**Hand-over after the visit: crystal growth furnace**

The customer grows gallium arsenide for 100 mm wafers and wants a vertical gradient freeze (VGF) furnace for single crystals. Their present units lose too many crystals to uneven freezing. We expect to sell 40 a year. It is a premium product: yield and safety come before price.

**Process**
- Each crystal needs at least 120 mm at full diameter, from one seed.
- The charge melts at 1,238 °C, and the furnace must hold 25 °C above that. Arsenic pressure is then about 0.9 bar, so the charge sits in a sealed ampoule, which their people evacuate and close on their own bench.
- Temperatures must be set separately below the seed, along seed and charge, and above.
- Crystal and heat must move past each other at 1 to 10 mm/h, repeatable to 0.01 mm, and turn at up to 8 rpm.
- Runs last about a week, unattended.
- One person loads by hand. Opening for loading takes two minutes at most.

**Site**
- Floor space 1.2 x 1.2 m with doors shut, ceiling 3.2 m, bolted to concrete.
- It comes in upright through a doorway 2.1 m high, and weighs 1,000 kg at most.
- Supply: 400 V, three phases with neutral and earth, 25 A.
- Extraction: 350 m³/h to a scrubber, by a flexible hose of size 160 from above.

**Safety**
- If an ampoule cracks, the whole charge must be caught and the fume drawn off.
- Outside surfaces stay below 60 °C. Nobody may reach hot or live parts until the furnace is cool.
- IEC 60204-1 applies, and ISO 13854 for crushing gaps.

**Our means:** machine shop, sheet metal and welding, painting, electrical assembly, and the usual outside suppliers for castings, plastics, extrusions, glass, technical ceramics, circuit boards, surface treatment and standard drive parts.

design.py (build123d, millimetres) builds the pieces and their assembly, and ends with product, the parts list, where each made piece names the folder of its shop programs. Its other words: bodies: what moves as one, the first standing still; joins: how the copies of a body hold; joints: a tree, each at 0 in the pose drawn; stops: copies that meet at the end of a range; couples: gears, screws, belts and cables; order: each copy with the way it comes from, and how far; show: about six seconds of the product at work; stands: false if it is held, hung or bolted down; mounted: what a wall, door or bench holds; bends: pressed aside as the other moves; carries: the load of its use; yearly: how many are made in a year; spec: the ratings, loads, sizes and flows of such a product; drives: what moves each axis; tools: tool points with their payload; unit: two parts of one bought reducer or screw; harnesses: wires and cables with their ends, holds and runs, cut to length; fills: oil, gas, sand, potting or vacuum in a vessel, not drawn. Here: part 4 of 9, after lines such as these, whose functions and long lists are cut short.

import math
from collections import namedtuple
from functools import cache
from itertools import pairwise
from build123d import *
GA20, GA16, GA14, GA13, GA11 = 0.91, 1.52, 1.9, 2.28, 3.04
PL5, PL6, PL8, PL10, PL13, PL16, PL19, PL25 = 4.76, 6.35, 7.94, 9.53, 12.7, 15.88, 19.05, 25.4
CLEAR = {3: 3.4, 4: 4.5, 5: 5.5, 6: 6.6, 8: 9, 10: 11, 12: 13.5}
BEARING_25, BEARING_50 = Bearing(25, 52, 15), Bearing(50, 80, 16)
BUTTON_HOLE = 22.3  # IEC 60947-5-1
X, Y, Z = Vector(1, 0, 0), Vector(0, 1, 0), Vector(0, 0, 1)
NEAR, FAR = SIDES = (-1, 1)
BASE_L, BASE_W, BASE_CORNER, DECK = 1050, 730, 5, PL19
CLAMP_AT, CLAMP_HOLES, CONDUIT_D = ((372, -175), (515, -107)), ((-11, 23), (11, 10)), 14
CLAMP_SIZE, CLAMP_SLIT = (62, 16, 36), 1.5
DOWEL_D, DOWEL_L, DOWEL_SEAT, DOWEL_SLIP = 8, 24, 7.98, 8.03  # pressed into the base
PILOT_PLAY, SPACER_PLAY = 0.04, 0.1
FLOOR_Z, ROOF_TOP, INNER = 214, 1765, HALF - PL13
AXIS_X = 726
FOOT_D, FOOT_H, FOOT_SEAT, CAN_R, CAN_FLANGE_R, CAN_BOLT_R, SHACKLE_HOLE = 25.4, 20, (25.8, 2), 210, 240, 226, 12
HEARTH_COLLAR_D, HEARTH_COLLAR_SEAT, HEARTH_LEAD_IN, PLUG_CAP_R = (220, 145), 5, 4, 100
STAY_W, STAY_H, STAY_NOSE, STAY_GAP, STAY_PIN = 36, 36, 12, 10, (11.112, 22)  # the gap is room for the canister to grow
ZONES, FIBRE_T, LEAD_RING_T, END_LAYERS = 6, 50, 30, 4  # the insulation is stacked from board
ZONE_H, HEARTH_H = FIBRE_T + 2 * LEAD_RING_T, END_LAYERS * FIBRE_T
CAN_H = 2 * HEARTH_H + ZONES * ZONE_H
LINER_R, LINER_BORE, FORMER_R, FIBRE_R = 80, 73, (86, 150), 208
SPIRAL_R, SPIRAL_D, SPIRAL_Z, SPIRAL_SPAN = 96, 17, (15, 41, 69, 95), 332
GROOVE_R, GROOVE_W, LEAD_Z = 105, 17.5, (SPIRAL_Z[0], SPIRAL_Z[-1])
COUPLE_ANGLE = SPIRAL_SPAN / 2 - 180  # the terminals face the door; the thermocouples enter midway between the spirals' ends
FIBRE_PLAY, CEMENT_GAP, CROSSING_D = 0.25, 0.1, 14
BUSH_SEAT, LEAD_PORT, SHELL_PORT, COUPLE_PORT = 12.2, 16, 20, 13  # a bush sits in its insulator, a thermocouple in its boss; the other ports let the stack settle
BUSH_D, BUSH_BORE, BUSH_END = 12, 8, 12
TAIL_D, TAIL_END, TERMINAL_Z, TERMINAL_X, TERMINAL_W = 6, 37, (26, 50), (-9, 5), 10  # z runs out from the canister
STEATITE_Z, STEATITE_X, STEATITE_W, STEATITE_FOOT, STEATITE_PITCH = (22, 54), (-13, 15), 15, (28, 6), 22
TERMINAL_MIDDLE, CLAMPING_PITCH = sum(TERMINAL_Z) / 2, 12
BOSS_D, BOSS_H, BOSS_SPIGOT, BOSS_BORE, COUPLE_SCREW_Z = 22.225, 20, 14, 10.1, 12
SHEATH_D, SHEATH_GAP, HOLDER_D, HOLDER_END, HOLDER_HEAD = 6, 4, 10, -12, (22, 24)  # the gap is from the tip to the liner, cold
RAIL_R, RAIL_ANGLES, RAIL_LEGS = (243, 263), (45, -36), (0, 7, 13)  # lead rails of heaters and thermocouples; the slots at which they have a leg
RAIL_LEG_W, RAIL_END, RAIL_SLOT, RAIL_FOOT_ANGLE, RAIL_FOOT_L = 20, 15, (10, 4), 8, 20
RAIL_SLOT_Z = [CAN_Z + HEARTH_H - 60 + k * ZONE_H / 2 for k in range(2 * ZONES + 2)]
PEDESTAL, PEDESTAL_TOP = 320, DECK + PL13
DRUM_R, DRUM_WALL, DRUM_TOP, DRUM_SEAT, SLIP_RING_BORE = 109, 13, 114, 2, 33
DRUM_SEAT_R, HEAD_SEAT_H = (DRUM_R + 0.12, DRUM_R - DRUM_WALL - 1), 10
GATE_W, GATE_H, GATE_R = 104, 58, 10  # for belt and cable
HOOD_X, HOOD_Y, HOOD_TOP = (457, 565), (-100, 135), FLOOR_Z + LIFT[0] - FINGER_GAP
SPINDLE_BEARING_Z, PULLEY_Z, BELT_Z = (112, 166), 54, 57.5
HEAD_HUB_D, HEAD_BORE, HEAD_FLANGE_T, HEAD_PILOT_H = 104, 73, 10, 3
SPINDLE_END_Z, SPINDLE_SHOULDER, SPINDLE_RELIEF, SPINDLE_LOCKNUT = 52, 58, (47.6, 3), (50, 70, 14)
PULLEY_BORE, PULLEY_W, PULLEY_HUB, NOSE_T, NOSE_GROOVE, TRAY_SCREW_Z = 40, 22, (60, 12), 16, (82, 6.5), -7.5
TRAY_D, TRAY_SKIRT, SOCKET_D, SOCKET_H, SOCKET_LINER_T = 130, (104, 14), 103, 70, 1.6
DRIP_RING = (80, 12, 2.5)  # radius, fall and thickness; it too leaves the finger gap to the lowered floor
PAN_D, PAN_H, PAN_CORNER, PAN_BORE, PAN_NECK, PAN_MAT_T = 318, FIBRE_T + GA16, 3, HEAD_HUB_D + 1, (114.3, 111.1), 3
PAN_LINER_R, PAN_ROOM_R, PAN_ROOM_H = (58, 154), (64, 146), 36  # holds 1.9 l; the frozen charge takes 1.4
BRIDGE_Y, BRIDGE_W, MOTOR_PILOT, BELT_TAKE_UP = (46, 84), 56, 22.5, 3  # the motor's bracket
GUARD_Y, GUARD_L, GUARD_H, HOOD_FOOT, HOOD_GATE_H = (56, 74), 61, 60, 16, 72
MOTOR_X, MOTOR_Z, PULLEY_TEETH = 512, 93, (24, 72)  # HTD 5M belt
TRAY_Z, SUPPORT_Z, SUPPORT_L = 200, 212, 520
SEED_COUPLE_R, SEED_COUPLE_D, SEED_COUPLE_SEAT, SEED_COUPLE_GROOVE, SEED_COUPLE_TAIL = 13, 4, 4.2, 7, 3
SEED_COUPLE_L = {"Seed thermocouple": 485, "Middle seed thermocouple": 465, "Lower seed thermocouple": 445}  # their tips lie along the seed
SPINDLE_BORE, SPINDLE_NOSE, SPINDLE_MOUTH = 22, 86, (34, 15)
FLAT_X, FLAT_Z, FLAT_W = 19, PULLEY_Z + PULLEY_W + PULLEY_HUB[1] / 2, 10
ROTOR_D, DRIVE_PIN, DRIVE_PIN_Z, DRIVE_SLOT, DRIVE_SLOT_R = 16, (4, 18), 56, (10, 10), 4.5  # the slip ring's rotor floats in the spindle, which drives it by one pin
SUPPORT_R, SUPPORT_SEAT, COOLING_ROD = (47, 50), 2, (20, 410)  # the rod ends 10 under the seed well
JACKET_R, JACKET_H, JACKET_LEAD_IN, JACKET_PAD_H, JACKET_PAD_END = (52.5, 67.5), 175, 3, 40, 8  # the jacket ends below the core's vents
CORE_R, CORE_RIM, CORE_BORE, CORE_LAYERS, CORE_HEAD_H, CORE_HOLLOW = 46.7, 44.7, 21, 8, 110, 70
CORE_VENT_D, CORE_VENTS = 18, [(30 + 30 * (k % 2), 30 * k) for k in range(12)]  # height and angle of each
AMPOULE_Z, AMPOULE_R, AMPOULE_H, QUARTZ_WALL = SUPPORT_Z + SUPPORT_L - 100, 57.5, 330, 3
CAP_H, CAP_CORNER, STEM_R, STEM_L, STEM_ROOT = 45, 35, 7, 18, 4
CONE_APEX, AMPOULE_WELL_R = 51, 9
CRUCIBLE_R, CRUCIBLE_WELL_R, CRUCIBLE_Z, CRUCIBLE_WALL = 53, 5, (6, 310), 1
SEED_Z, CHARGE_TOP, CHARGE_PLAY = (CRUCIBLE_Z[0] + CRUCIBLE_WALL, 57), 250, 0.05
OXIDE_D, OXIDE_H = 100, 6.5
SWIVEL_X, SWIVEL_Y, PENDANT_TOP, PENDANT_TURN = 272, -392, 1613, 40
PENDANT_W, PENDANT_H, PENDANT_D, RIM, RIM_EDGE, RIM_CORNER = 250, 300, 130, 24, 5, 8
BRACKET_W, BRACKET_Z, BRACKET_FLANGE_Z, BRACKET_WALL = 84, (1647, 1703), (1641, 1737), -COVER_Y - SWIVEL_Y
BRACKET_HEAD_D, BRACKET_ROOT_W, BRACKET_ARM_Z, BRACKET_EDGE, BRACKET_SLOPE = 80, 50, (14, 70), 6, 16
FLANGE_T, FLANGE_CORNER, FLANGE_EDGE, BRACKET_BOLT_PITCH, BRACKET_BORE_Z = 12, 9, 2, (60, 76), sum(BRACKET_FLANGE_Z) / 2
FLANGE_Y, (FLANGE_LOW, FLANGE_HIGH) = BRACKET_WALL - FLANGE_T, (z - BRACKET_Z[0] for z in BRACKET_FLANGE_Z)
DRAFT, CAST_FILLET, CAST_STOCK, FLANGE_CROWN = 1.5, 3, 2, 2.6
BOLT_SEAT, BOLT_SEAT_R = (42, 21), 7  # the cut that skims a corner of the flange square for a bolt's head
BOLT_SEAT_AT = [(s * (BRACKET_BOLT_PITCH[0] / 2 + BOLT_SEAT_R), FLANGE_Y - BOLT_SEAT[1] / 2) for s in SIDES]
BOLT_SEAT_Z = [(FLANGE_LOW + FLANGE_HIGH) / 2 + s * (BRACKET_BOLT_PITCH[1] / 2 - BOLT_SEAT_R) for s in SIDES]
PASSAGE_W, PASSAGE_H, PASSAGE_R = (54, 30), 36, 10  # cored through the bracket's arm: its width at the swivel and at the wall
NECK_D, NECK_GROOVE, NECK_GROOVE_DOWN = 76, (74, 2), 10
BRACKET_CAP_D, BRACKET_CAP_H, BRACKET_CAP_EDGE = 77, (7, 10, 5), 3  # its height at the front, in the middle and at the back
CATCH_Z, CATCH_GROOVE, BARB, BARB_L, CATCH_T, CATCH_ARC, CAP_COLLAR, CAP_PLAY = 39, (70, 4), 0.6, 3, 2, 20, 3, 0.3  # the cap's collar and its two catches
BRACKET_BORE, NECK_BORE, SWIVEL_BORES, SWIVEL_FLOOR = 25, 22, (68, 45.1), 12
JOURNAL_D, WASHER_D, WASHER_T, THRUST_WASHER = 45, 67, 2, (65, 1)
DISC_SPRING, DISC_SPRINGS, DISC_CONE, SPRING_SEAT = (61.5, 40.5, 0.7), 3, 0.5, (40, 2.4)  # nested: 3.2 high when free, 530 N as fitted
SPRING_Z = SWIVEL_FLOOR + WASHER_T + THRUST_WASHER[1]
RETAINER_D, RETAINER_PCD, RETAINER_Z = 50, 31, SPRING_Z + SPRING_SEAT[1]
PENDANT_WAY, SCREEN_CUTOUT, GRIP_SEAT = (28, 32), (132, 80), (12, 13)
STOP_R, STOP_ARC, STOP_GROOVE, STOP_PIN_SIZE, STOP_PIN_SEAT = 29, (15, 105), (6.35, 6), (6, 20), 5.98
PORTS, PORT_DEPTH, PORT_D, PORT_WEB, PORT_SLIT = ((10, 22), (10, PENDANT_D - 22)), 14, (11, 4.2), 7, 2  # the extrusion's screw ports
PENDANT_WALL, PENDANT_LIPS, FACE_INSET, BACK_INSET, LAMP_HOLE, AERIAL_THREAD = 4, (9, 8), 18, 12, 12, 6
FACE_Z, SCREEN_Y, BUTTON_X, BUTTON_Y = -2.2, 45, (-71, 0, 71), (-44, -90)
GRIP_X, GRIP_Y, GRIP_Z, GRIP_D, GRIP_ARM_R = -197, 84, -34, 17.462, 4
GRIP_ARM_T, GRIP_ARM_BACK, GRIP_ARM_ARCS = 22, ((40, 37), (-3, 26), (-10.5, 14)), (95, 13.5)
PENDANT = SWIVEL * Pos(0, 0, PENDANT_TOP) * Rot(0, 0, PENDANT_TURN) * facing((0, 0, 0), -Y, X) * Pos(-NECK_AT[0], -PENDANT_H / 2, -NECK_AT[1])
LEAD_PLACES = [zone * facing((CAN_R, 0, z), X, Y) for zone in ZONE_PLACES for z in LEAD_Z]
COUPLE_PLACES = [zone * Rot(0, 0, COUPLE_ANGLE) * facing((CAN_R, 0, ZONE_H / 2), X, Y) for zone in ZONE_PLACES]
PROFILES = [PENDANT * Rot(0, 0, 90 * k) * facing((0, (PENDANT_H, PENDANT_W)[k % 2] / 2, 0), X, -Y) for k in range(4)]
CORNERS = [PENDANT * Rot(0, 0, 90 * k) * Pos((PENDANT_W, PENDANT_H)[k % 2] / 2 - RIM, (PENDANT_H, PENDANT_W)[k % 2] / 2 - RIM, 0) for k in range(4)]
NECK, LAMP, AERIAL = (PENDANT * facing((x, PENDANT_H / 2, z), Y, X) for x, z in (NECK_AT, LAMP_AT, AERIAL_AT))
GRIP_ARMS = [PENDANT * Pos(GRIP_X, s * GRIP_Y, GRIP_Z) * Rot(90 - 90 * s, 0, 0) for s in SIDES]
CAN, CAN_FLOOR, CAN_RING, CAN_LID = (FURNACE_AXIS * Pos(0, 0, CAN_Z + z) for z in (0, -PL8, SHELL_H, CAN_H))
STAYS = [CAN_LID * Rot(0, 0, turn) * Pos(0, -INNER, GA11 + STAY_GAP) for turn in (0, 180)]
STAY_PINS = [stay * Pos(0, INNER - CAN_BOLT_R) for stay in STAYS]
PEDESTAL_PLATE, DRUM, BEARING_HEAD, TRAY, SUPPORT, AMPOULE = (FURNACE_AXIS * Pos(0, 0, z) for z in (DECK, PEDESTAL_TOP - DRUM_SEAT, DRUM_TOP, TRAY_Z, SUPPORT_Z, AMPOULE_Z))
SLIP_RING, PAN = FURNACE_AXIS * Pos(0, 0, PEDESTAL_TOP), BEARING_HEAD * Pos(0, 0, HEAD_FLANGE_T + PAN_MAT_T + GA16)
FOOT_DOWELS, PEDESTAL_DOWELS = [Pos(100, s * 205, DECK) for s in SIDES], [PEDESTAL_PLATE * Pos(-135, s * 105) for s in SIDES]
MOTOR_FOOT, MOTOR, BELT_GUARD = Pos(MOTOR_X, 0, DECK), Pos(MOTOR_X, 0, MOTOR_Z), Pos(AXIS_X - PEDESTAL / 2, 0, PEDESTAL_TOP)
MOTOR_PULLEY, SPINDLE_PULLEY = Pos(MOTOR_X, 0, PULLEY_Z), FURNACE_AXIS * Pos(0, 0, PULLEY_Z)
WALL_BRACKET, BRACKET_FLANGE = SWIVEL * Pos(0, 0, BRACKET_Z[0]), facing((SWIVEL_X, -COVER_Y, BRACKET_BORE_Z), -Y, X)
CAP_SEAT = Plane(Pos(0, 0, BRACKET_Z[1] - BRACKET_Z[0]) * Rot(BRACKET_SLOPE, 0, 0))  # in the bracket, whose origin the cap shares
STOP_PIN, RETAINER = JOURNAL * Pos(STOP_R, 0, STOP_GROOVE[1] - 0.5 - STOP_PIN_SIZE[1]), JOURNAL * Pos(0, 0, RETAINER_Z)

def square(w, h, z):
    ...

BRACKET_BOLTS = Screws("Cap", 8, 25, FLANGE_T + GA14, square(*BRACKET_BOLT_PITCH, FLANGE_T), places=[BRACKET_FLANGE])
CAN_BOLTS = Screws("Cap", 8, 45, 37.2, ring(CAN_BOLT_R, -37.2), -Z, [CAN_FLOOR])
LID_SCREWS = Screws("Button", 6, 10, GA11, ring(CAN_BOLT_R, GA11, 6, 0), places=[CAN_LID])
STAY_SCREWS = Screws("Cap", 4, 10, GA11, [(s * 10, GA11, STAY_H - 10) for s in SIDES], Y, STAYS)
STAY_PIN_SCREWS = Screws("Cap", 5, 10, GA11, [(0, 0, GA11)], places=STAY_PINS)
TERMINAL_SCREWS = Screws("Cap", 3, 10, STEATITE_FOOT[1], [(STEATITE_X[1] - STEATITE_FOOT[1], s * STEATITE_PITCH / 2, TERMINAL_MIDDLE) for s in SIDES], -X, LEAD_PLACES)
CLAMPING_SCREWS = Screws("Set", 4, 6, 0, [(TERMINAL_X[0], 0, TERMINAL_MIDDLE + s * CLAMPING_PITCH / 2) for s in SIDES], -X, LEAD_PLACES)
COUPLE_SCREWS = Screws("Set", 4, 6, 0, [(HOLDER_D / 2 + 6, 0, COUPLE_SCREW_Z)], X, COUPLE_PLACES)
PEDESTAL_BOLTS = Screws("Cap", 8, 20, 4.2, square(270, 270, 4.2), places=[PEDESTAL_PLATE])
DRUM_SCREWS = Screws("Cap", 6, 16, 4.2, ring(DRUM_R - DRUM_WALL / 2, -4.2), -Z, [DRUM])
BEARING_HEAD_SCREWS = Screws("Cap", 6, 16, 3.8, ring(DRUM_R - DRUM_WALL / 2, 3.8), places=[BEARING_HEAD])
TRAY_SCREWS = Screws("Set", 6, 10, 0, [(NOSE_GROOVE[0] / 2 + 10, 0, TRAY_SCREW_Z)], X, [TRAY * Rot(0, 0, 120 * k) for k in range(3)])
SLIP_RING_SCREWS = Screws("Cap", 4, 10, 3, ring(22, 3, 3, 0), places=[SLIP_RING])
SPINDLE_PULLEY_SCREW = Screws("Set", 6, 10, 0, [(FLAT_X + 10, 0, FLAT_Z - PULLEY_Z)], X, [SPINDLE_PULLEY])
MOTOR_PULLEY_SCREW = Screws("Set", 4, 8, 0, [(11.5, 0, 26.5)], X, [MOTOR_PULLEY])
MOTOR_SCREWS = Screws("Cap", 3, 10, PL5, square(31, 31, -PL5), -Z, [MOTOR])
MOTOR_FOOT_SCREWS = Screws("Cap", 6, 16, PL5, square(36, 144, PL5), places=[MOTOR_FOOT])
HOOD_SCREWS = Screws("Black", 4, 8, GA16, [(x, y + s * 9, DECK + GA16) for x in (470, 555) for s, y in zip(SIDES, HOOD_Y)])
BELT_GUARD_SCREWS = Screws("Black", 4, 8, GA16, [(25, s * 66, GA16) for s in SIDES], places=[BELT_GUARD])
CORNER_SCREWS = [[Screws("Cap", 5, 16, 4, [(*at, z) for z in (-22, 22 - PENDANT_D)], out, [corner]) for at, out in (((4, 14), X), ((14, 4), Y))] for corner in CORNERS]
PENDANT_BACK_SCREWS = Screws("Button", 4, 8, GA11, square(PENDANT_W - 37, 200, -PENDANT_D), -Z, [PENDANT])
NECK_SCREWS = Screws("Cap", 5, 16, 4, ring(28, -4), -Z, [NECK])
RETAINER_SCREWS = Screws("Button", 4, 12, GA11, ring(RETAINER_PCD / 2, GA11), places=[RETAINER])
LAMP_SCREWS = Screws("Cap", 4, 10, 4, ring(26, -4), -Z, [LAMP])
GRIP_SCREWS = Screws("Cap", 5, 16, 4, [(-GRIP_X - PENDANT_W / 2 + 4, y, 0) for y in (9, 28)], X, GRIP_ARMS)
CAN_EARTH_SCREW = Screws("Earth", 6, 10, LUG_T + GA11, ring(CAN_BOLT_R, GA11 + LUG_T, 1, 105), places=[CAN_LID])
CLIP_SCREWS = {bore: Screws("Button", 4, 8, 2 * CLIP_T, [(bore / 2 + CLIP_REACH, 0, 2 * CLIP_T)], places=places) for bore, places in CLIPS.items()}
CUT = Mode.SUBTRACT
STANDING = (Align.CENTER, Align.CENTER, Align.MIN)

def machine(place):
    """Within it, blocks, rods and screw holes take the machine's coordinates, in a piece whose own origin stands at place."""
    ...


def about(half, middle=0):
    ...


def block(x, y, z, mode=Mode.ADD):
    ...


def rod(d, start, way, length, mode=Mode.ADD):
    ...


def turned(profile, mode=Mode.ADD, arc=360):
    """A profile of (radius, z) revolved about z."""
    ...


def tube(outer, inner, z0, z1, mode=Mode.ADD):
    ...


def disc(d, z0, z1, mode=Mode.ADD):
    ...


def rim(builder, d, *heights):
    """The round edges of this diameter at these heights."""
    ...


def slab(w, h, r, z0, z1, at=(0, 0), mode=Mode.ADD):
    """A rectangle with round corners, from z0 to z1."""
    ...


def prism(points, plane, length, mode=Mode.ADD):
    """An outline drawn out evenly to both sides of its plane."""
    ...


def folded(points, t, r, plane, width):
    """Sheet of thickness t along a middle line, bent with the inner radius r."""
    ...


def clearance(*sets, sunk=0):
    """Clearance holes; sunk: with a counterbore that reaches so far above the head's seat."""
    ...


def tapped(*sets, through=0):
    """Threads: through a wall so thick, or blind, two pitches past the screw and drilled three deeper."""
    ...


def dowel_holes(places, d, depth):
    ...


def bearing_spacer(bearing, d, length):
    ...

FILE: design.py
def make_canister_floor():
    with BuildPart() as floor:
        tube(CAN_FLANGE_R, LINER_BORE + 1, 0, PL8)
        with machine(CAN_FLOOR):
            tapped(CAN_BOLTS, through=PL8)
    return floor.part


def make_canister_ring():
    with BuildPart() as flange:
        tube(CAN_FLANGE_R, CAN_R - GA16, 0, PL6)
        with PolarLocations(CAN_BOLT_R, 2, 90):  # for lifting shackles, and then the stays' pins
            Hole(SHACKLE_HOLE / 2)
        with machine(CAN_RING):
            tapped(LID_SCREWS, CAN_EARTH_SCREW, through=PL6)
    return flange.part


def make_canister_lid():
    with BuildPart() as lid:
        tube(CAN_FLANGE_R, LINER_R + 5, 0, GA11)
        with PolarLocations(CAN_BOLT_R, 2, 90):
            Hole(SHACKLE_HOLE / 2)
        with machine(CAN_LID):
            clearance(LID_SCREWS, CAN_EARTH_SCREW)
    return lid.part


def make_canister_foot():
    with BuildPart() as foot:
        tube(FOOT_D / 2, CLEAR[CAN_BOLTS.d] / 2, 0, FOOT_SEAT[1] + FOOT_H)
    return foot.part


def make_canister_stay():
    """Steadies the canister's top by a pin, on which it slides as it warms."""
    t = GA11 / 2
    with BuildPart() as stay:
        folded([(t, STAY_H), (t, t), (INNER - CAN_BOLT_R + STAY_NOSE, t)], GA11, 4, Plane.YZ.offset(-STAY_W / 2), STAY_W)
        with machine(STAYS[0]):
            clearance(STAY_SCREWS, STAY_PIN_SCREWS)
    return stay.part

def make_stay_pin():
    d, length = STAY_PIN
    with BuildPart() as pin:
        disc(d, -length, 0)
        chamfer(rim(pin, d, -length), 1.5)
        with machine(STAY_PINS[0]):
            tapped(STAY_PIN_SCREWS)
    return pin.part


def make_hearth_collar():
    """Keeps the bore's glow off the floor, and the cooling air out of the bore."""
    with BuildPart() as collar:
        tube(*(d / 2 for d in HEARTH_COLLAR_D), 0, HEARTH_COLLAR_SEAT + FOOT_H)
        chamfer(rim(collar, HEARTH_COLLAR_D[1], HEARTH_COLLAR_SEAT + FOOT_H), HEARTH_LEAD_IN)  # faces down, and leads the jacket in
    return collar.part


def make_lead_rail():
    with BuildPart() as rail:
        with BuildSketch(Plane.XZ) as outline:
            with Locations((sum(RAIL_R) / 2, (RAIL_SLOT_Z[0] + RAIL_SLOT_Z[-1]) / 2)):
                RectangleRounded(RAIL_R[1] - RAIL_R[0], RAIL_SLOT_Z[-1] - RAIL_SLOT_Z[0] + 2 * RAIL_END, 3)
            with Locations(*[(CAN_R, RAIL_SLOT_Z[slot]) for slot in RAIL_LEGS]):
                Rectangle(RAIL_R[0] - CAN_R, RAIL_LEG_W, align=(Align.MIN, Align.CENTER))
            with Locations(*[(sum(RAIL_R) / 2, z) for z in RAIL_SLOT_Z]):
                SlotOverall(*RAIL_SLOT, rotation=90, mode=CUT)
        extrude(outline.sketch, GA11 / 2, both=True)
    return rail.part


def make_terminal_rail():
    """Stands off the canister on three bent feet, and carries the heaters' terminal blocks."""
    span, (inner, outer) = (ZONES - 1) * ZONE_H + LEAD_Z[1] - LEAD_Z[0], STEATITE_Z
    web, lean = STEATITE_X[1] + GA11 / 2, math.radians(RAIL_FOOT_ANGLE)
    heel = (CAN_R + GA11 / 2 - web * math.sin(lean)) / math.cos(lean) - CAN_R
    leg = [(web, inner), (web, heel), (web + RAIL_FOOT_L * math.cos(lean), heel - RAIL_FOOT_L * math.sin(lean))]
    with BuildPart() as rail:
        with BuildSketch(Plane.YZ.offset(STEATITE_X[1])), Locations((span / 2, TERMINAL_MIDDLE)):
            RectangleRounded(span + STEATITE_PITCH + RAIL_END, outer - inner, 3)
        extrude(amount=GA11)
        for y in (0, span / 2, span):
            folded(leg, GA11, 4, Plane.XZ.offset(-y - RAIL_LEG_W / 2), RAIL_LEG_W)
        with machine(LEAD_PLACES[0]):
            tapped(TERMINAL_SCREWS, through=GA11)
    return rail.part


def make_end_insulator():
    with BuildPart() as layer:
        tube(FIBRE_R, LINER_R + 1, 0, FIBRE_T)
    return layer.part


def zone_insulator(thickness, port, z):
    with BuildPart() as layer:
        tube(FIBRE_R, FORMER_R[1] + CEMENT_GAP, 0, thickness)
        rod(port, (0, 0, z), X, CAN_R, CUT)
    return layer.part


def make_lead_insulator():
    return zone_insulator(LEAD_RING_T, BUSH_SEAT, LEAD_Z[0])


def make_couple_insulator():
    return zone_insulator(FIBRE_T, COUPLE_PORT, FIBRE_T / 2)


def make_heater_former():
    with BuildPart() as former:
        tube(FORMER_R[1], FORMER_R[0], 0, ZONE_H)
        for z in SPIRAL_Z:
            tube(GROOVE_R, FORMER_R[0], z - SPIRAL_D / 2, z - SPIRAL_D / 2 + GROOVE_W, CUT)
        for angle in (0, SPIRAL_SPAN):  # the wire climbs from groove to groove here
            rod(CROSSING_D, X.rotate(Axis.Z, angle) * SPIRAL_R, Z, ZONE_H, CUT)
        for z in LEAD_Z:
            rod(LEAD_PORT, (0, 0, z), X, CAN_R, CUT)
        rod(COUPLE_PORT, (0, 0, ZONE_H / 2), X.rotate(Axis.Z, COUPLE_ANGLE), CAN_R, CUT)
    return former.part


def make_heating_spiral():
    """13.5 m of 3.25 mm wire, 2.45 ohms hot, 1.45 W/cm2: 312 turns, 17 across at a pitch of 7.3, laid to and fro in four rings."""
    start = X.rotate(Axis.Z, -4)
    with BuildPart() as spiral:
        with BuildSketch(Plane((0, 0, 0), x_dir=start, z_dir=start.cross(Z))), Locations(*[(SPIRAL_R, z) for z in SPIRAL_Z]):
            Circle(SPIRAL_D / 2)
            Rectangle(GROOVE_R - SPIRAL_R, SPIRAL_D / 2, align=(Align.MIN, Align.MAX))
        revolve(axis=Axis.Z, revolution_arc=SPIRAL_SPAN + 8)
        for k, (low, high) in enumerate(zip(SPIRAL_Z, SPIRAL_Z[1:])):
            rod(4, X.rotate(Axis.Z, (SPIRAL_SPAN, 0)[k % 2]) * SPIRAL_R + Z * (low + 2), Z, high - low - 4)
        for z in LEAD_Z:
            rod(TAIL_D, (SPIRAL_R + 2, 0, z), X, CAN_R + TAIL_END - SPIRAL_R - 2)
    return spiral.part


def make_liner_tube():
    with BuildPart() as liner:
        tube(LINER_R, LINER_BORE, 0, CAN_H / 2)
    return liner.part


def fibre_disc(r):
    with BuildPart() as layer:
        Cylinder(r, FIBRE_T, align=STANDING)
    return layer.part


def make_plug_disc():
    return fibre_disc(LINER_BORE - 1)


def make_plug_cap():
    return fibre_disc(PLUG_CAP_R)


def make_lead_bush():
    with BuildPart() as bush:
        tube(BUSH_D / 2, BUSH_BORE / 2, GROOVE_R + 1 - CAN_R, BUSH_END)
    return bush.part


def make_steatite_block():
    """Shrouds its terminal, and takes the torque of the terminal's screws and the pull of the lead."""
    (top, foot), (foot_w, foot_t) = STEATITE_X, STEATITE_FOOT
    with BuildPart() as body:
        block(STEATITE_X, about(STEATITE_W / 2), STEATITE_Z)
        block((foot - foot_t, foot), about(foot_w / 2), about(7, TERMINAL_MIDDLE))
        block(TERMINAL_X, about(TERMINAL_W / 2), TERMINAL_Z, CUT)
        disc(TAIL_D + 2, *STEATITE_Z, CUT)
        for z in about(CLAMPING_PITCH / 2, TERMINAL_MIDDLE):
            rod(5, (0, 0, z), -X, -top, CUT)
        with machine(LEAD_PLACES[0]):
            clearance(TERMINAL_SCREWS)
    return body.part


def make_heater_terminal():
    """One screw clamps the spiral's terminal rod, the other the lead's ferrule."""
    with BuildPart() as terminal:
        block(TERMINAL_X, about(TERMINAL_W / 2), TERMINAL_Z)
        disc(TAIL_D, *TERMINAL_Z, CUT)
        with machine(LEAD_PLACES[0]):
            tapped(CLAMPING_SCREWS, through=-TERMINAL_X[0] - 1)
    return terminal.part


def make_thermocouple_boss():
    with BuildPart() as boss:
        disc(BOSS_SPIGOT, -GA16, 0)
        disc(BOSS_D, 0, BOSS_H)
        Hole(BOSS_BORE / 2)
        with machine(COUPLE_PLACES[0]):
            tapped(COUPLE_SCREWS, through=BOSS_D / 2 - 4)
    return boss.part


def make_zone_thermocouple():
    tip = LINER_R + SHEATH_GAP - CAN_R
    with BuildPart() as sheath:
        disc(SHEATH_D, tip, BOSS_H)
        chamfer(rim(sheath, SHEATH_D, tip), 1)
    return sheath.part


def make_thermocouple_holder():
    """The sheath is cemented into this steel tube, which takes the set screw; the head seats on the boss and sets the depth."""
    d, height = HOLDER_HEAD
    with BuildPart() as holder:
        tube(HOLDER_D / 2, SHEATH_D / 2 + CEMENT_GAP, HOLDER_END, BOSS_H)
        disc(d, BOSS_H, BOSS_H + height)
        chamfer(rim(holder, d, BOSS_H + height), 3)
    return holder.part


# ---------------------------------------------------------------- pedestal and charge
def make_pedestal_plate():
    with BuildPart() as plate:
        slab(PEDESTAL, PEDESTAL, 3, 0, PL13)
        rod(SLIP_RING_BORE, (0, 0, 0), Z, PL13, CUT)
        tube(*DRUM_SEAT_R, PL13 - DRUM_SEAT, PL13, CUT)  # centres the drum
        with machine(PEDESTAL_PLATE):
            dowel_holes(PEDESTAL_DOWELS, DOWEL_SLIP, PL13)
            clearance(PEDESTAL_BOLTS, DRUM_SCREWS, sunk=12)
            tapped(SLIP_RING_SCREWS, BELT_GUARD_SCREWS, CLIP_SCREWS[6], through=PL13)
    return plate.part


def make_pedestal_drum():
    height, seat = DRUM_TOP - PEDESTAL_TOP + DRUM_SEAT, DRUM_R - DRUM_WALL
    with BuildPart() as drum:
        tube(DRUM_R, seat, 0, height)
        rod(2 * seat + 1, (0, 0, 0), Z, height - HEAD_SEAT_H, CUT)  # relieved below the bearing head's seat
        with BuildSketch(Plane.YZ):
            RectangleRounded(GATE_W, 2 * GATE_H, GATE_R)
        extrude(amount=-DRUM_R, mode=CUT)
        with machine(DRUM):
            tapped(DRUM_SCREWS, BEARING_HEAD_SCREWS)
    return drum.part


def make_bearing_head():
    seat, width = BEARING_50.outside - 0.02, BEARING_50.width  # N7, for two 6010
    low, high = (z - DRUM_TOP for z in SPINDLE_BEARING_Z)
    with BuildPart() as head:
        disc(HEAD_HUB_D, 0, high + width)
        disc(2 * DRUM_R, 0, HEAD_FLANGE_T)
        disc(2 * (DRUM_R - DRUM_WALL) - 0.06, -HEAD_PILOT_H, 0)
        disc(HEAD_BORE, low, high, CUT)
        disc(seat, -HEAD_PILOT_H, low + width, CUT)
        disc(seat, high, high + width, CUT)
        chamfer(rim(head, seat, -HEAD_PILOT_H, high + width), 1)
        with machine(BEARING_HEAD):
            clearance(BEARING_HEAD_SCREWS, sunk=HEAD_FLANGE_T)
    return head.part


def make_spindle():
    end, thread_start, low, high = (z - TRAY_Z for z in (SPINDLE_END_Z, PULLEY_Z + PULLEY_W + PULLEY_HUB[1], *SPINDLE_BEARING_Z))
    pulley_seat, nose, (relief_d, relief_l) = PULLEY_BORE - PILOT_PLAY, SPINDLE_NOSE - 0.16, SPINDLE_RELIEF
    with BuildPart() as spindle:
        disc(pulley_seat, end, thread_start)
        disc(SPINDLE_LOCKNUT[0], thread_start, low)
        disc(relief_d, low, low + relief_l)
        disc(BEARING_50.bore + 0.01, low + relief_l, high + BEARING_50.width)  # k5
        disc(SPINDLE_SHOULDER, high + BEARING_50.width, -NOSE_T)
        disc(nose, -NOSE_T, 0)
        disc(SPINDLE_BORE, end, 0, CUT)
        disc(SPINDLE_MOUTH[0], -SPINDLE_MOUTH[1], 0, CUT)  # room for the thermocouples' leads
        tube(SPINDLE_NOSE / 2, NOSE_GROOVE[0] / 2, *about(NOSE_GROOVE[1] / 2, TRAY_SCREW_Z), CUT)  # for the tray's screws
        chamfer(rim(spindle, pulley_seat, end) + rim(spindle, SPINDLE_LOCKNUT[0], thread_start), 1)
        chamfer(rim(spindle, nose, 0), 0.5)
        chamfer(rim(spindle, SPINDLE_BORE, end, -SPINDLE_MOUTH[1]), 2)
        block((FLAT_X, PULLEY_BORE), about(PULLEY_BORE), about(FLAT_W / 2, FLAT_Z - TRAY_Z), CUT)  # for the pulley's screw
        with BuildSketch(Plane.YZ), Locations((0, end)):  # for the slip ring's pin
            RectangleRounded(DRIVE_SLOT[0], 2 * DRIVE_SLOT[1], DRIVE_SLOT_R)
        extrude(amount=PULLEY_BORE, mode=CUT)
    return spindle.part


def make_spindle_spacer():
    return bearing_spacer(BEARING_50, SPINDLE_SHOULDER, SPINDLE_BEARING_Z[1] - SPINDLE_BEARING_Z[0] - BEARING_50.width)


def make_support_tray():
    """A cup in which the support tube stands; it comes off the spindle with all that it carries. Its drip ring leads spilt melt out into the trough."""
    floor, (skirt_d, skirt_h), (reach, fall, lip) = SUPPORT_Z - TRAY_Z, TRAY_SKIRT, DRIP_RING
    with BuildPart() as tray:
        disc(TRAY_D, 0, floor + SOCKET_H)
        turned([(SPINDLE_NOSE / 2, -skirt_h), (skirt_d / 2, -skirt_h), (reach, -skirt_h - fall), (reach, lip - skirt_h - fall),
                (skirt_d / 2, lip - skirt_h), (skirt_d / 2, 0), (SPINDLE_NOSE / 2, 0)])
        disc(SOCKET_D, floor, floor + SOCKET_H, CUT)
        chamfer(rim(tray, SOCKET_D, floor + SOCKET_H) + rim(tray, SPINDLE_NOSE, -skirt_h), 1)
        with PolarLocations(SEED_COUPLE_R, 3):
            Hole(SEED_COUPLE_SEAT / 2)
        with machine(TRAY):
            tapped(TRAY_SCREWS, through=8.5)
    return tray.part


def make_socket_liner():
    """Lightly squeezed: it centres the tube, which stands by its weight and still comes out by hand."""
    with BuildPart() as liner:
        tube(SOCKET_D / 2, SOCKET_D / 2 - SOCKET_LINER_T, 0, SOCKET_H - 1)
    return liner.part


def make_catch_pan():
    """What runs out of a cracked ampoule drips into it from the tray's drip ring. The bearing head's hub centres it, and it lifts off."""
    with BuildPart() as pan:
        disc(PAN_D, -GA16, PAN_H - GA16)
        fillet(rim(pan, PAN_D, -GA16), PAN_CORNER + GA16)
        offset(amount=-GA16, openings=pan.faces().sort_by(Axis.Z)[-1])
        Hole(PAN_BORE / 2)
    return pan.part


def make_pan_neck():
    with BuildPart() as neck:
        tube(*(d / 2 for d in PAN_NECK), 0, PAN_H - GA16)
    return neck.part


def make_pan_liner():
    """The melt freezes in it, and gives its heat off upward."""
    with BuildPart() as liner:
        tube(PAN_LINER_R[1], PAN_LINER_R[0], 0, FIBRE_T)
        tube(PAN_ROOM_R[1], PAN_ROOM_R[0], FIBRE_T - PAN_ROOM_H, FIBRE_T, CUT)
    return liner.part


def make_pan_mat():
    with BuildPart() as mat:
        tube(DRUM_R, PAN_BORE / 2, 0, PAN_MAT_T)
    return mat.part


def pulley_radius(teeth):
    """Over the teeth of an HTD 5M pulley."""
    return teeth * 5 / (2 * math.pi) - 0.57


def pulley_rim(teeth, bore, flange_t=0):
    r = pulley_radius(teeth)
    tube(r, bore, 0, PULLEY_W)
    with Locations((0, 0, PULLEY_W / 2)), PolarLocations(r - 0.6, teeth):
        Cylinder(1.55, PULLEY_W - 2 * flange_t, mode=CUT)
    if flange_t:
        for z in (0, PULLEY_W - flange_t):
            tube(r + 3, bore, z, z + flange_t)


def make_spindle_pulley():
    """It has no flanges, and so drops into the belt's loop."""
    with BuildPart() as pulley:
        pulley_rim(PULLEY_TEETH[1], PULLEY_BORE / 2)
        tube(PULLEY_HUB[0] / 2, PULLEY_BORE / 2, PULLEY_W, PULLEY_W + PULLEY_HUB[1])
        with machine(SPINDLE_PULLEY):
            tapped(SPINDLE_PULLEY_SCREW, through=10)
    return pulley.part


def make_motor_pulley():
    with BuildPart() as pulley:
        pulley_rim(PULLEY_TEETH[0], 4.01, flange_t=2.5)
        tube(12.5, 4.01, 22, 31)
        with machine(MOTOR_PULLEY):
            tapped(MOTOR_PULLEY_SCREW, through=8.5)
    return pulley.part


def make_toothed_belt():
    small, large = (pulley_radius(teeth) for teeth in PULLEY_TEETH)
    span = AXIS_X - MOTOR_X
    nx = (small - large) / span
    ny = math.sqrt(1 - nx * nx)
    with BuildPart() as belt:
        with BuildSketch():
            with BuildLine():
                front = ThreePointArc((large * nx, -large * ny), (large, 0), (large * nx, large * ny))
                back = ThreePointArc((small * nx - span, small * ny), (-span - small, 0), (small * nx - span, -small * ny))
                Line(front @ 1, back @ 0)
                Line(back @ 1, front @ 0)
            inside = make_face()
            offset(amount=1.7)
            add(inside, mode=CUT)
        extrude(amount=15, dir=Z)
    return belt.part


def make_gear_motor_case():
    with BuildPart() as case:
        slab(42, 42, 3, 0, 36)
        slab(42, 42, 7, 36, 82)
        rod(22, (0, 0, -2), Z, 2)
        block(about(8), (-30, -20), (64, 80))  # cable outlet
        rod(8.1, (0, 0, -2), Z, 33, CUT)
        with machine(MOTOR):
            tapped(MOTOR_SCREWS, through=7.5)
    return case.part


def make_gear_motor_shaft():
    with BuildPart() as shaft:
        rod(8, (0, 0, -30), Z, 60)
        block((3.5, 5), about(4), (-30, -5), CUT)
    return shaft.part


def top_hat(wall, brim, low, top):
    return [(-brim, low), (-wall, low), (-wall, top), (wall, top), (wall, low), (brim, low)]


def make_motor_bracket():
    t, top = PL5 / 2, MOTOR_Z - DECK - PL5 / 2
    with BuildPart() as bracket:
        folded(top_hat(*BRIDGE_Y, t, top), PL5, 6, Plane.YZ.offset(-BRIDGE_W / 2), BRIDGE_W)
        rod(MOTOR_PILOT, (0, 0, top - t), Z, PL5, CUT)  # NEMA 17
        with machine(MOTOR_FOOT):
            clearance(MOTOR_SCREWS)
        with BuildSketch(), Locations(*[(seat.position.X - MOTOR_X, seat.position.Y) for seat in MOTOR_FOOT_SCREWS.seats]):
            SlotCenterToCenter(BELT_TAKE_UP, CLEAR[MOTOR_FOOT_SCREWS.d])  # to tension the belt
        extrude(amount=PL5, mode=CUT)
    return bracket.part


def make_motor_hood():
    t, top = GA16 / 2, HOOD_TOP - DECK - GA16 / 2
    (back, front), (near, far) = (x - MOTOR_X for x in HOOD_X), HOOD_Y
    with BuildPart() as hood:
        folded([(near - HOOD_FOOT, t), (near + t, t), (near + t, top), (far - t, top), (far - t, t), (far + HOOD_FOOT, t)], GA16, GA16, Plane.YZ.offset(back), front - back)
        block(about(CLAMP_SIZE[0] / 2 + 0.5, CLAMP_AT[1][0] - MOTOR_X), (near - HOOD_FOOT, near + 4), (0, CLAMP_SIZE[2] + 0.5), CUT)  # the cables' gate
        with machine(MOTOR_FOOT):
            clearance(HOOD_SCREWS)
    return hood.part


def hood_end(gate):
    with BuildPart() as end:
        with BuildSketch(Plane.YZ) as outline, Locations((sum(HOOD_Y) / 2, 1)):
            Rectangle(HOOD_Y[1] - HOOD_Y[0] - 2 * GA16, HOOD_TOP - DECK - GA16 - 1, align=(Align.CENTER, Align.MIN))
            fillet(outline.vertices().group_by(Axis.Y)[-1], GA16)
        extrude(amount=GA16)
        if gate:  # for the belt
            block((0, GA16), about(GATE_W / 2 + 2), (0, HOOD_GATE_H), CUT)
    return end.part


def make_hood_back():
    return hood_end(False)


def make_hood_front():
    return hood_end(True)


def make_belt_guard():
    t = GA16 / 2
    with BuildPart() as guard:
        folded(top_hat(*GUARD_Y, t, GUARD_H), GA16, GA16, Plane.YZ, GUARD_L)
        rod(2 * DRUM_R + 2, (PEDESTAL / 2, 0, GUARD_H - t), Z, GA16, CUT)
        with machine(BELT_GUARD):
            clearance(BELT_GUARD_SCREWS)
    return guard.part


def make_slip_ring_stator():
    with BuildPart() as stator:
        turned([(0, -11), (16, -11), (16, 0), (27, 0), (27, 3), (16, 3), (16, 18), (6.05, 18), (6.05, -7), (0, -7)])
        with machine(SLIP_RING):
            clearance(SLIP_RING_SCREWS)
    return stator.part


def make_slip_ring_rotor():
    with BuildPart() as rotor:
        disc(12, -6.9, 18.2)
        disc(ROTOR_D, 18.2, 37)
        chamfer(rim(rotor, ROTOR_D, 37), 2)
        rod(DRIVE_PIN[0], (0, 0, DRIVE_PIN_Z - PEDESTAL_TOP), X, DRIVE_PIN[1])
    return rotor.part


def make_support_tube():
    with BuildPart() as support:
        tube(SUPPORT_R[1], SUPPORT_R[0], 0, SUPPORT_L)
        chamfer(support.faces().sort_by(Axis.Z)[-1].inner_wires()[0].edges(), SUPPORT_SEAT)  # ground to the ampoule's cone
    return support.part


def make_support_jacket():
    """One of two rings, each short enough to lift off under the raised furnace."""
    with BuildPart() as jacket:
        tube(JACKET_R[1], JACKET_R[0], 0, JACKET_H)
        chamfer(jacket.faces().sort_by(Axis.Z)[-1].edges(), JACKET_LEAD_IN)
    return jacket.part


def make_jacket_pad():
    with BuildPart() as pad:
        turned([(SUPPORT_R[1], 0), (JACKET_R[0], 0), (JACKET_R[0], JACKET_PAD_H), (SUPPORT_R[1], JACKET_PAD_H)], arc=30)
    return pad.part


def make_core_disc():
    with BuildPart() as layer:
        tube(CORE_R, CORE_BORE / 2, 0, FIBRE_T)
        with PolarLocations(SEED_COUPLE_R, 3):
            Hole(SEED_COUPLE_GROOVE / 2)
    return layer.part


def make_core_head():
    """Seed well and cone radiate into its hollow; the heat goes on down the cooling rod, and through the vents and the clear tube to the cooler zones."""
    with BuildPart() as head:
        tube(CORE_R, CORE_HOLLOW / 2, 0, CORE_HEAD_H)
        chamfer(rim(head, CORE_HOLLOW, CORE_HEAD_H), CORE_RIM - CORE_HOLLOW / 2)
        for z, angle in CORE_VENTS:
            rod(CORE_VENT_D, (0, 0, z), X.rotate(Axis.Z, angle), CORE_R + 1, CUT)
    return head.part


def make_cooling_rod():
    with BuildPart() as stem:
        rod(COOLING_ROD[0], (0, 0, 0), Z, COOLING_ROD[1])
    return stem.part


def make_seed_thermocouple(name):
    with BuildPart() as couple:
        disc(SEED_COUPLE_D, 0, SEED_COUPLE_L[name])
        chamfer(couple.edges().sort_by(Axis.Z)[-1], 1)
    return couple.part


def vessel(well, barrel, floor, inset, top):
    """Seed well, 45 degree cone and barrel; the cone lies so far inside the ampoule's outer one."""
    rise = CONE_APEX + inset * math.sqrt(2)
    return [(0, floor), (well, floor), (well, rise + well), (barrel, rise + barrel), (barrel, top)]


def filled(profile, mode=Mode.ADD):
    turned([*profile, (0, profile[-1][1])], mode)


AMPOULE_OUTSIDE, AMPOULE_INSIDE = (vessel(AMPOULE_WELL_R - wall, AMPOULE_R - wall, wall, wall, AMPOULE_H) for wall in (0, QUARTZ_WALL))


def make_ampoule():
    with BuildPart() as ampoule:
        filled(AMPOULE_OUTSIDE)
        filled(AMPOULE_INSIDE, CUT)
    return ampoule.part


def cap_profile(wall):
    """Dome and pump stem, so far inside the outer face: radius, height and rounding of each corner."""
    barrel, stem, crown, tip = AMPOULE_R - wall, STEM_R - wall, CAP_H - wall, CAP_H + STEM_L - wall
    return [(barrel, 0), (barrel, crown, CAP_CORNER - wall), (stem, crown, STEM_ROOT + wall), (stem, tip, stem - 1), (0, tip)]


def make_ampoule_cap():
    """Fused rim to rim on the loaded ampoule, which is then baked and pumped through the stem; drawn with the stem tipped off."""
    with BuildPart() as cap:
        for wall, mode in ((0, Mode.ADD), (QUARTZ_WALL, CUT)):
            with BuildSketch(Plane.XZ) as section:
                Polygon((0, 0), *[corner[:2] for corner in cap_profile(wall)], align=None)
                for r, z, rounding in cap_profile(wall)[1:-1]:
                    fillet(section.vertices().sort_by_distance((r, z, 0))[0], rounding)
            revolve(axis=Axis.Z, mode=mode)
    return cap.part


def make_crucible():
    floor, top = CRUCIBLE_Z
    with BuildPart() as crucible:
        for wall, mode in ((0, Mode.ADD), (CRUCIBLE_WALL, CUT)):
            filled(vessel(CRUCIBLE_WELL_R - wall, CRUCIBLE_R - wall, floor + wall, QUARTZ_WALL + wall, top), mode)
    return crucible.part


SEED_R, CHARGE_R = (r - CRUCIBLE_WALL - CHARGE_PLAY for r in (CRUCIBLE_WELL_R, CRUCIBLE_R))


def make_seed():
    with BuildPart() as seed:
        disc(2 * SEED_R, *SEED_Z)
    return seed.part


def make_charge():
    with BuildPart() as charge:
        filled(vessel(SEED_R, CHARGE_R, SEED_Z[1], QUARTZ_WALL + CRUCIBLE_WALL, CHARGE_TOP))
    return charge.part


def make_boron_oxide():
    """Melts first, and seals the melt."""
    with BuildPart() as oxide:
        disc(OXIDE_D, 0, OXIDE_H)
    return oxide.part


# ---------------------------------------------------------------- pendant
def pendant_section():
    """The housing's extrusion: x runs in from its outer face, y back from the front."""
    room = PENDANT_WALL, PENDANT_LIPS[0], PENDANT_D - sum(PENDANT_LIPS)
    face_slot, back_rebate = (FACE_INSET, -FACE_Z - 0.1, 3.2), (BACK_INSET, PENDANT_D - GA11, GA11)
    with BuildSketch() as section:
        Rectangle(RIM, PENDANT_D, align=Align.MIN)
        fillet(section.vertices().group_by(Axis.X)[0], RIM_EDGE)
        for x, y, depth in (room, face_slot, back_rebate):
            with Locations((x, y)):
                Rectangle(RIM, depth, align=Align.MIN, mode=CUT)
        with Locations(*PORTS):
            Circle(PORT_D[0] / 2)
            Rectangle(PORT_WEB, PORT_WEB, align=(Align.MAX, Align.CENTER))
            Circle(PORT_D[1] / 2, mode=CUT)
            Rectangle(PORT_D[0], PORT_SLIT, align=(Align.MIN, Align.CENTER), mode=CUT)
    return section.sketch


def pendant_profile(length):
    extrude(pendant_section(), length / 2 - RIM, both=True)
    for s in SIDES:
        for port in PORTS:
            rod(5, (*port, s * (length / 2 - RIM)), -s * Z, PORT_DEPTH, CUT)


def make_pendant_top():
    with BuildPart() as top:
        pendant_profile(PENDANT_W)
        with machine(PROFILES[0]):
            clearance(NECK_SCREWS, LAMP_SCREWS)
            for place, d in ((NECK, NECK_BORE), (LAMP, LAMP_HOLE), (AERIAL, AERIAL_THREAD)):
                rod(d, place.position, -Z, PENDANT_WALL, CUT)
    return top.part


def make_pendant_left():
    with BuildPart() as side:
        pendant_profile(PENDANT_H)
        with machine(PROFILES[1]):
            clearance(GRIP_SCREWS)
            tapped(PENDANT_BACK_SCREWS, through=5)
    return side.part


def make_pendant_bottom():
    with BuildPart() as bottom:
        pendant_profile(PENDANT_W)
    return bottom.part


def make_pendant_right():
    with BuildPart() as side:
        pendant_profile(PENDANT_H)
        with machine(PROFILES[3]):
            tapped(PENDANT_BACK_SCREWS, through=5)
    return side.part


def make_pendant_corner():
    with BuildPart() as corner:
        block((0, RIM), (0, RIM), (-PENDANT_D, 0))
        fillet(corner.edges().filter_by(Axis.Z).sort_by(Axis((0, 0, 0), (1, 1, 0)))[-1], RIM_CORNER)
        fillet([e for e in corner.edges().filter_by(Plane.XY) if min(e.center().X, e.center().Y) > 1], RIM_EDGE)
        with machine(CORNERS[0]):
            clearance(*CORNER_SCREWS[0], sunk=RIM)
    return corner.part


def pendant_plate(inset, z):
    """Reaches to inset from the outside, and is notched for the corners."""
    block(about(PENDANT_W / 2 - inset), about(PENDANT_H / 2 - RIM - 0.3), (z, z + GA11))
    block(about(PENDANT_W / 2 - RIM - 0.3), about(PENDANT_H / 2 - inset), (z, z + GA11))


def make_pendant_face():
    with BuildPart() as face:
        pendant_plate(FACE_INSET + 0.2, -GA11)
        slab(*SCREEN_CUTOUT, 1, -GA11, 0, (0, SCREEN_Y), CUT)
        with Locations(*[(x, y) for x in BUTTON_X for y in BUTTON_Y]):
            Hole(BUTTON_HOLE / 2)
    return face.part


def make_pendant_back():
    with BuildPart() as back:
        pendant_plate(BACK_INSET + 0.3, 0)
        with machine(PENDANT * Pos(0, 0, -PENDANT_D)):
            clearance(PENDANT_BACK_SCREWS)
    return back.part


def make_grip_arm():
    reach, (crown, _, tip) = -GRIP_X - PENDANT_W / 2, GRIP_ARM_BACK
    with BuildPart() as arm:
        with BuildSketch():
            with BuildLine():
                Polyline(tip, (tip[0], 0), (reach, 0), (reach, crown[1]), crown)
                for (start, end), r in zip(pairwise(GRIP_ARM_BACK), GRIP_ARM_ARCS):
                    RadiusArc(start, end, -r)
            make_face()
        extrude(amount=GRIP_ARM_T / 2, both=True)
        fillet([e for e in arm.edges().filter_by(Plane.XY) if e.center().X < reach - 1 and e.center().Y > 1], GRIP_ARM_R)
        rod(GRIP_SEAT[0], (0, 0, 0), Y, GRIP_SEAT[1], CUT)
        with machine(GRIP_ARMS[1]):
            tapped(GRIP_SCREWS)
    return arm.part


def make_grip_bar():
    with BuildPart() as bar:
        Cylinder(GRIP_D / 2, 2 * GRIP_Y)
        Cylinder((GRIP_SEAT[0] + 0.03) / 2, 2 * (GRIP_Y + GRIP_SEAT[1] - 2))  # pressed into the arms
        chamfer(bar.edges().filter_by(GeomType.CIRCLE).filter_by(lambda e: abs(e.center().Z) > GRIP_Y + 1), 0.8)
    return bar.part

def make_swivel_neck():
    top, (groove_d, groove_w) = BRACKET_Z[0] - WASHER_T - PENDANT_TOP, NECK_GROOVE
    shoulder, end = top + WASHER_T + SPRING_Z - 0.2, top + WASHER_T + RETAINER_Z
    with BuildPart() as neck:
        disc(NECK_D, 0, top)
        tube(NECK_D / 2, groove_d / 2, top - NECK_GROOVE_DOWN - groove_w, top - NECK_GROOVE_DOWN, CUT)
        disc(JOURNAL_D, top, shoulder)
        disc(SPRING_SEAT[0], shoulder, end)
        Hole(NECK_BORE / 2)
        with machine(NECK):
            rod(STOP_PIN_SEAT, STOP_PIN.position, Z, STOP_PIN_SIZE[1], CUT)
            tapped(NECK_SCREWS, RETAINER_SCREWS)
    return neck.part


def make_swivel_washer():
    with BuildPart() as washer:
        tube(WASHER_D / 2, JOURNAL_D / 2 + 0.15, 0, WASHER_T)
        with Locations((STOP_R, 0)):
            Hole(STOP_PIN_SIZE[0] / 2 + 0.1)
    return washer.part


def make_thrust_washer():
    with BuildPart() as washer:
        tube(THRUST_WASHER[0] / 2, JOURNAL_D / 2 + 0.05, 0, THRUST_WASHER[1])
    return washer.part


def make_disc_spring():
    outer, inner, t = DISC_SPRING
    with BuildPart() as spring:
        turned([(inner / 2, DISC_CONE), (outer / 2, 0), (outer / 2, t), (inner / 2, DISC_CONE + t)])
    return spring.part


def make_swivel_retainer():
    """Screwed hard onto the neck's end, it carries the pendant on the disc springs."""
    with BuildPart() as retainer:
        tube(RETAINER_D / 2, NECK_BORE / 2, 0, GA11)
        with machine(RETAINER):
            clearance(RETAINER_SCREWS)
    return retainer.part


def drafted(reach, low, high):
    """An outline that narrows as it leaves the parting at x = 0."""
    fall = reach * math.tan(math.radians(DRAFT))
    return [(0, low), (reach, low + fall), (reach, high - fall), (0, high)]


def off_parting(edges):
    return edges.filter_by(lambda edge: edge.center().X > 0.1)


def bracket_casting(ends):
    """The bracket's outside as the mould forms it: a round head, an arm and a flange. It ends at the planes of the underside, the cap's seat and the wall."""
    r, root, (underside, seat, wall) = BRACKET_HEAD_D / 2, Vector(BRACKET_ROOT_W / 2, FLANGE_Y), ends
    tangent = (root.normalized() * r).rotate(Axis.Z, -math.degrees(math.acos(r / root.length)))
    with BuildPart() as flange:
        prism(drafted(BRACKET_W / 2, FLANGE_LOW, FLANGE_HIGH), Plane.XZ.offset(-FLANGE_Y), 3 * FLANGE_T)
        fillet(off_parting(flange.edges().filter_by(Axis.Y)), FLANGE_CORNER)
        prism(drafted(BRACKET_W, FLANGE_Y - FLANGE_CROWN, BRACKET_WALL + FLANGE_T), Plane.XY, 3 * FLANGE_HIGH, Mode.INTERSECT)
        fillet(off_parting(flange.faces().sort_by(Axis.Y)[0].edges()), FLANGE_EDGE)
        split(bisect_by=wall, keep=Keep.BOTTOM)
    with BuildPart() as casting:
        with BuildSketch():
            with BuildLine():
                Polyline(tangent, root, (0, FLANGE_Y), (0, -r))
                RadiusArc((0, -r), tangent, -r)
            make_face()
        extrude(amount=FLANGE_HIGH, dir=Z)
        prism(drafted(BRACKET_W, *BRACKET_ARM_Z), Plane.XZ, 2 * BRACKET_WALL, Mode.INTERSECT)
        fillet(off_parting(casting.edges().filter_by(Axis.Z, reverse=True).filter_by_position(Axis.Y, -r, FLANGE_Y - 1)), BRACKET_EDGE)
        turned([(0, FLANGE_LOW), (NECK_D / 2, FLANGE_LOW), (NECK_D / 2, CATCH_Z), (0, CATCH_Z)])
        split(bisect_by=Plane.YZ)
        fillet(off_parting(casting.edges()).filter_by(lambda edge: edge.center().Z > 0 and abs(math.hypot(edge.center().X, edge.center().Y) - NECK_D / 2) < 0.01), CAST_FILLET)
        for end in (underside, seat):
            split(bisect_by=end, keep=Keep.BOTTOM)
        add(flange.part)
        fillet(off_parting(casting.edges(Select.NEW)), CAST_FILLET)
        mirror(about=Plane.YZ)
    return casting.part


def bracket_passage(end):
    """The cable's way from the swivel's chamber toward the wall, as far as y = end."""
    wide, narrow = PASSAGE_W[0] / 2, (PASSAGE_W[0] + (PASSAGE_W[1] - PASSAGE_W[0]) * end / BRACKET_WALL) / 2
    with BuildPart() as passage:
        prism([(wide, 0), (narrow, end), (-narrow, end), (-wide, 0)], Plane.XY.offset(BRACKET_BORE_Z - BRACKET_Z[0]), PASSAGE_H)
        fillet(passage.edges().group_by(Axis.Y)[1], PASSAGE_R)
    return passage.part


BRACKET_ENDS = (Plane((0, 0, 0), X, -Z), CAP_SEAT, Plane((0, BRACKET_WALL, 0), X, Y))


def make_wall_bracket():
    casting, passage, (chamber, journal) = bracket_casting(BRACKET_ENDS), bracket_passage(BRACKET_WALL), (d / 2 for d in SWIVEL_BORES)
    with BuildPart() as bracket:
        add(casting)
        add(passage, mode=CUT)
        turned([(0, 0), (journal + 1, 0), (journal, 1), (journal, SWIVEL_FLOOR), (chamber, SWIVEL_FLOOR), (chamber, FLANGE_HIGH), (0, FLANGE_HIGH)], CUT)
        disc(CATCH_GROOVE[0], CATCH_Z - CATCH_GROOVE[1], CATCH_Z, CUT)
        with BuildSketch():  # the stop pin runs in this groove
            SlotArc(Edge.make_circle(STOP_R, start_angle=STOP_ARC[0], end_angle=STOP_ARC[1]), STOP_GROOVE[0])
        extrude(amount=STOP_GROOVE[1], dir=Z, mode=CUT)
        for at in BOLT_SEAT_AT:
            slab(*BOLT_SEAT, BOLT_SEAT_R, FLANGE_LOW, BOLT_SEAT_Z[0], at, CUT)
            slab(*BOLT_SEAT, BOLT_SEAT_R, BOLT_SEAT_Z[1], FLANGE_HIGH, at, CUT)
        with machine(WALL_BRACKET):
            clearance(BRACKET_BOLTS)
    return bracket.part


def make_bracket_cap():
    """A domed lid on the bracket's slanted seat. Its collar centres it, and two catches spring into the chamber's groove."""
    r, bore, (front, crown, back) = BRACKET_CAP_D / 2 + 1, SWIVEL_BORES[0] / 2, BRACKET_CAP_H
    outer, inner, tip = bore - CAP_PLAY, bore - CAP_PLAY - CATCH_T, CATCH_Z - BARB - BARB_L
    with BuildPart() as dome:
        disc(BRACKET_CAP_D, 0, 2 * crown)
        with BuildSketch(Plane.YZ):
            with BuildLine():
                Polyline((-r, front), (-r, 0), (r, 0), (r, back))
                ThreePointArc((r, back), (0, crown), (-r, front))
            make_face()
        extrude(amount=r, both=True, mode=Mode.INTERSECT)
        fillet(dome.faces().sort_by(Axis.Z)[-1].edges(), BRACKET_CAP_EDGE)
    with BuildPart() as catch:
        turned([(inner, tip), (outer - CAP_PLAY, tip), (bore + BARB, CATCH_Z - BARB), (outer, CATCH_Z + CAP_PLAY), (outer, FLANGE_HIGH), (inner, FLANGE_HIGH)], arc=CATCH_ARC)
    with BuildPart() as cap:
        tube(outer, inner, 0, FLANGE_HIGH)
        split(bisect_by=CAP_SEAT.offset(-CAP_COLLAR))
        with PolarLocations(0, 2, -CATCH_ARC / 2):
            add(catch.part)
        split(bisect_by=CAP_SEAT, keep=Keep.BOTTOM)
        add(CAP_SEAT.location * dome.part)
    return cap.part


def make_screen_case():
    with BuildPart() as case:
        slab(138, 86, 3, 0, 5)
        chamfer(case.edges().group_by(Axis.Z)[-1], 1)
        slab(131.6, 79.6, 1, -30, 0)
        slab(122, 66, 2, 4.5, 5, mode=CUT)
        block(about(48.5), about(27), (3, 5), CUT)
        for x, y, _ in square(80, 79.6, 0):  # spring clips behind the panel
            prism([(y, -GA11), (y + math.copysign(0.8, y), -GA11), (y, -GA11 - 6)], Plane.YZ.offset(x), 12)
    return case.part


def make_screen_glass():
    with BuildPart() as glass:
        block(about(48.5), about(27), (3, 4.5))
    return glass.part
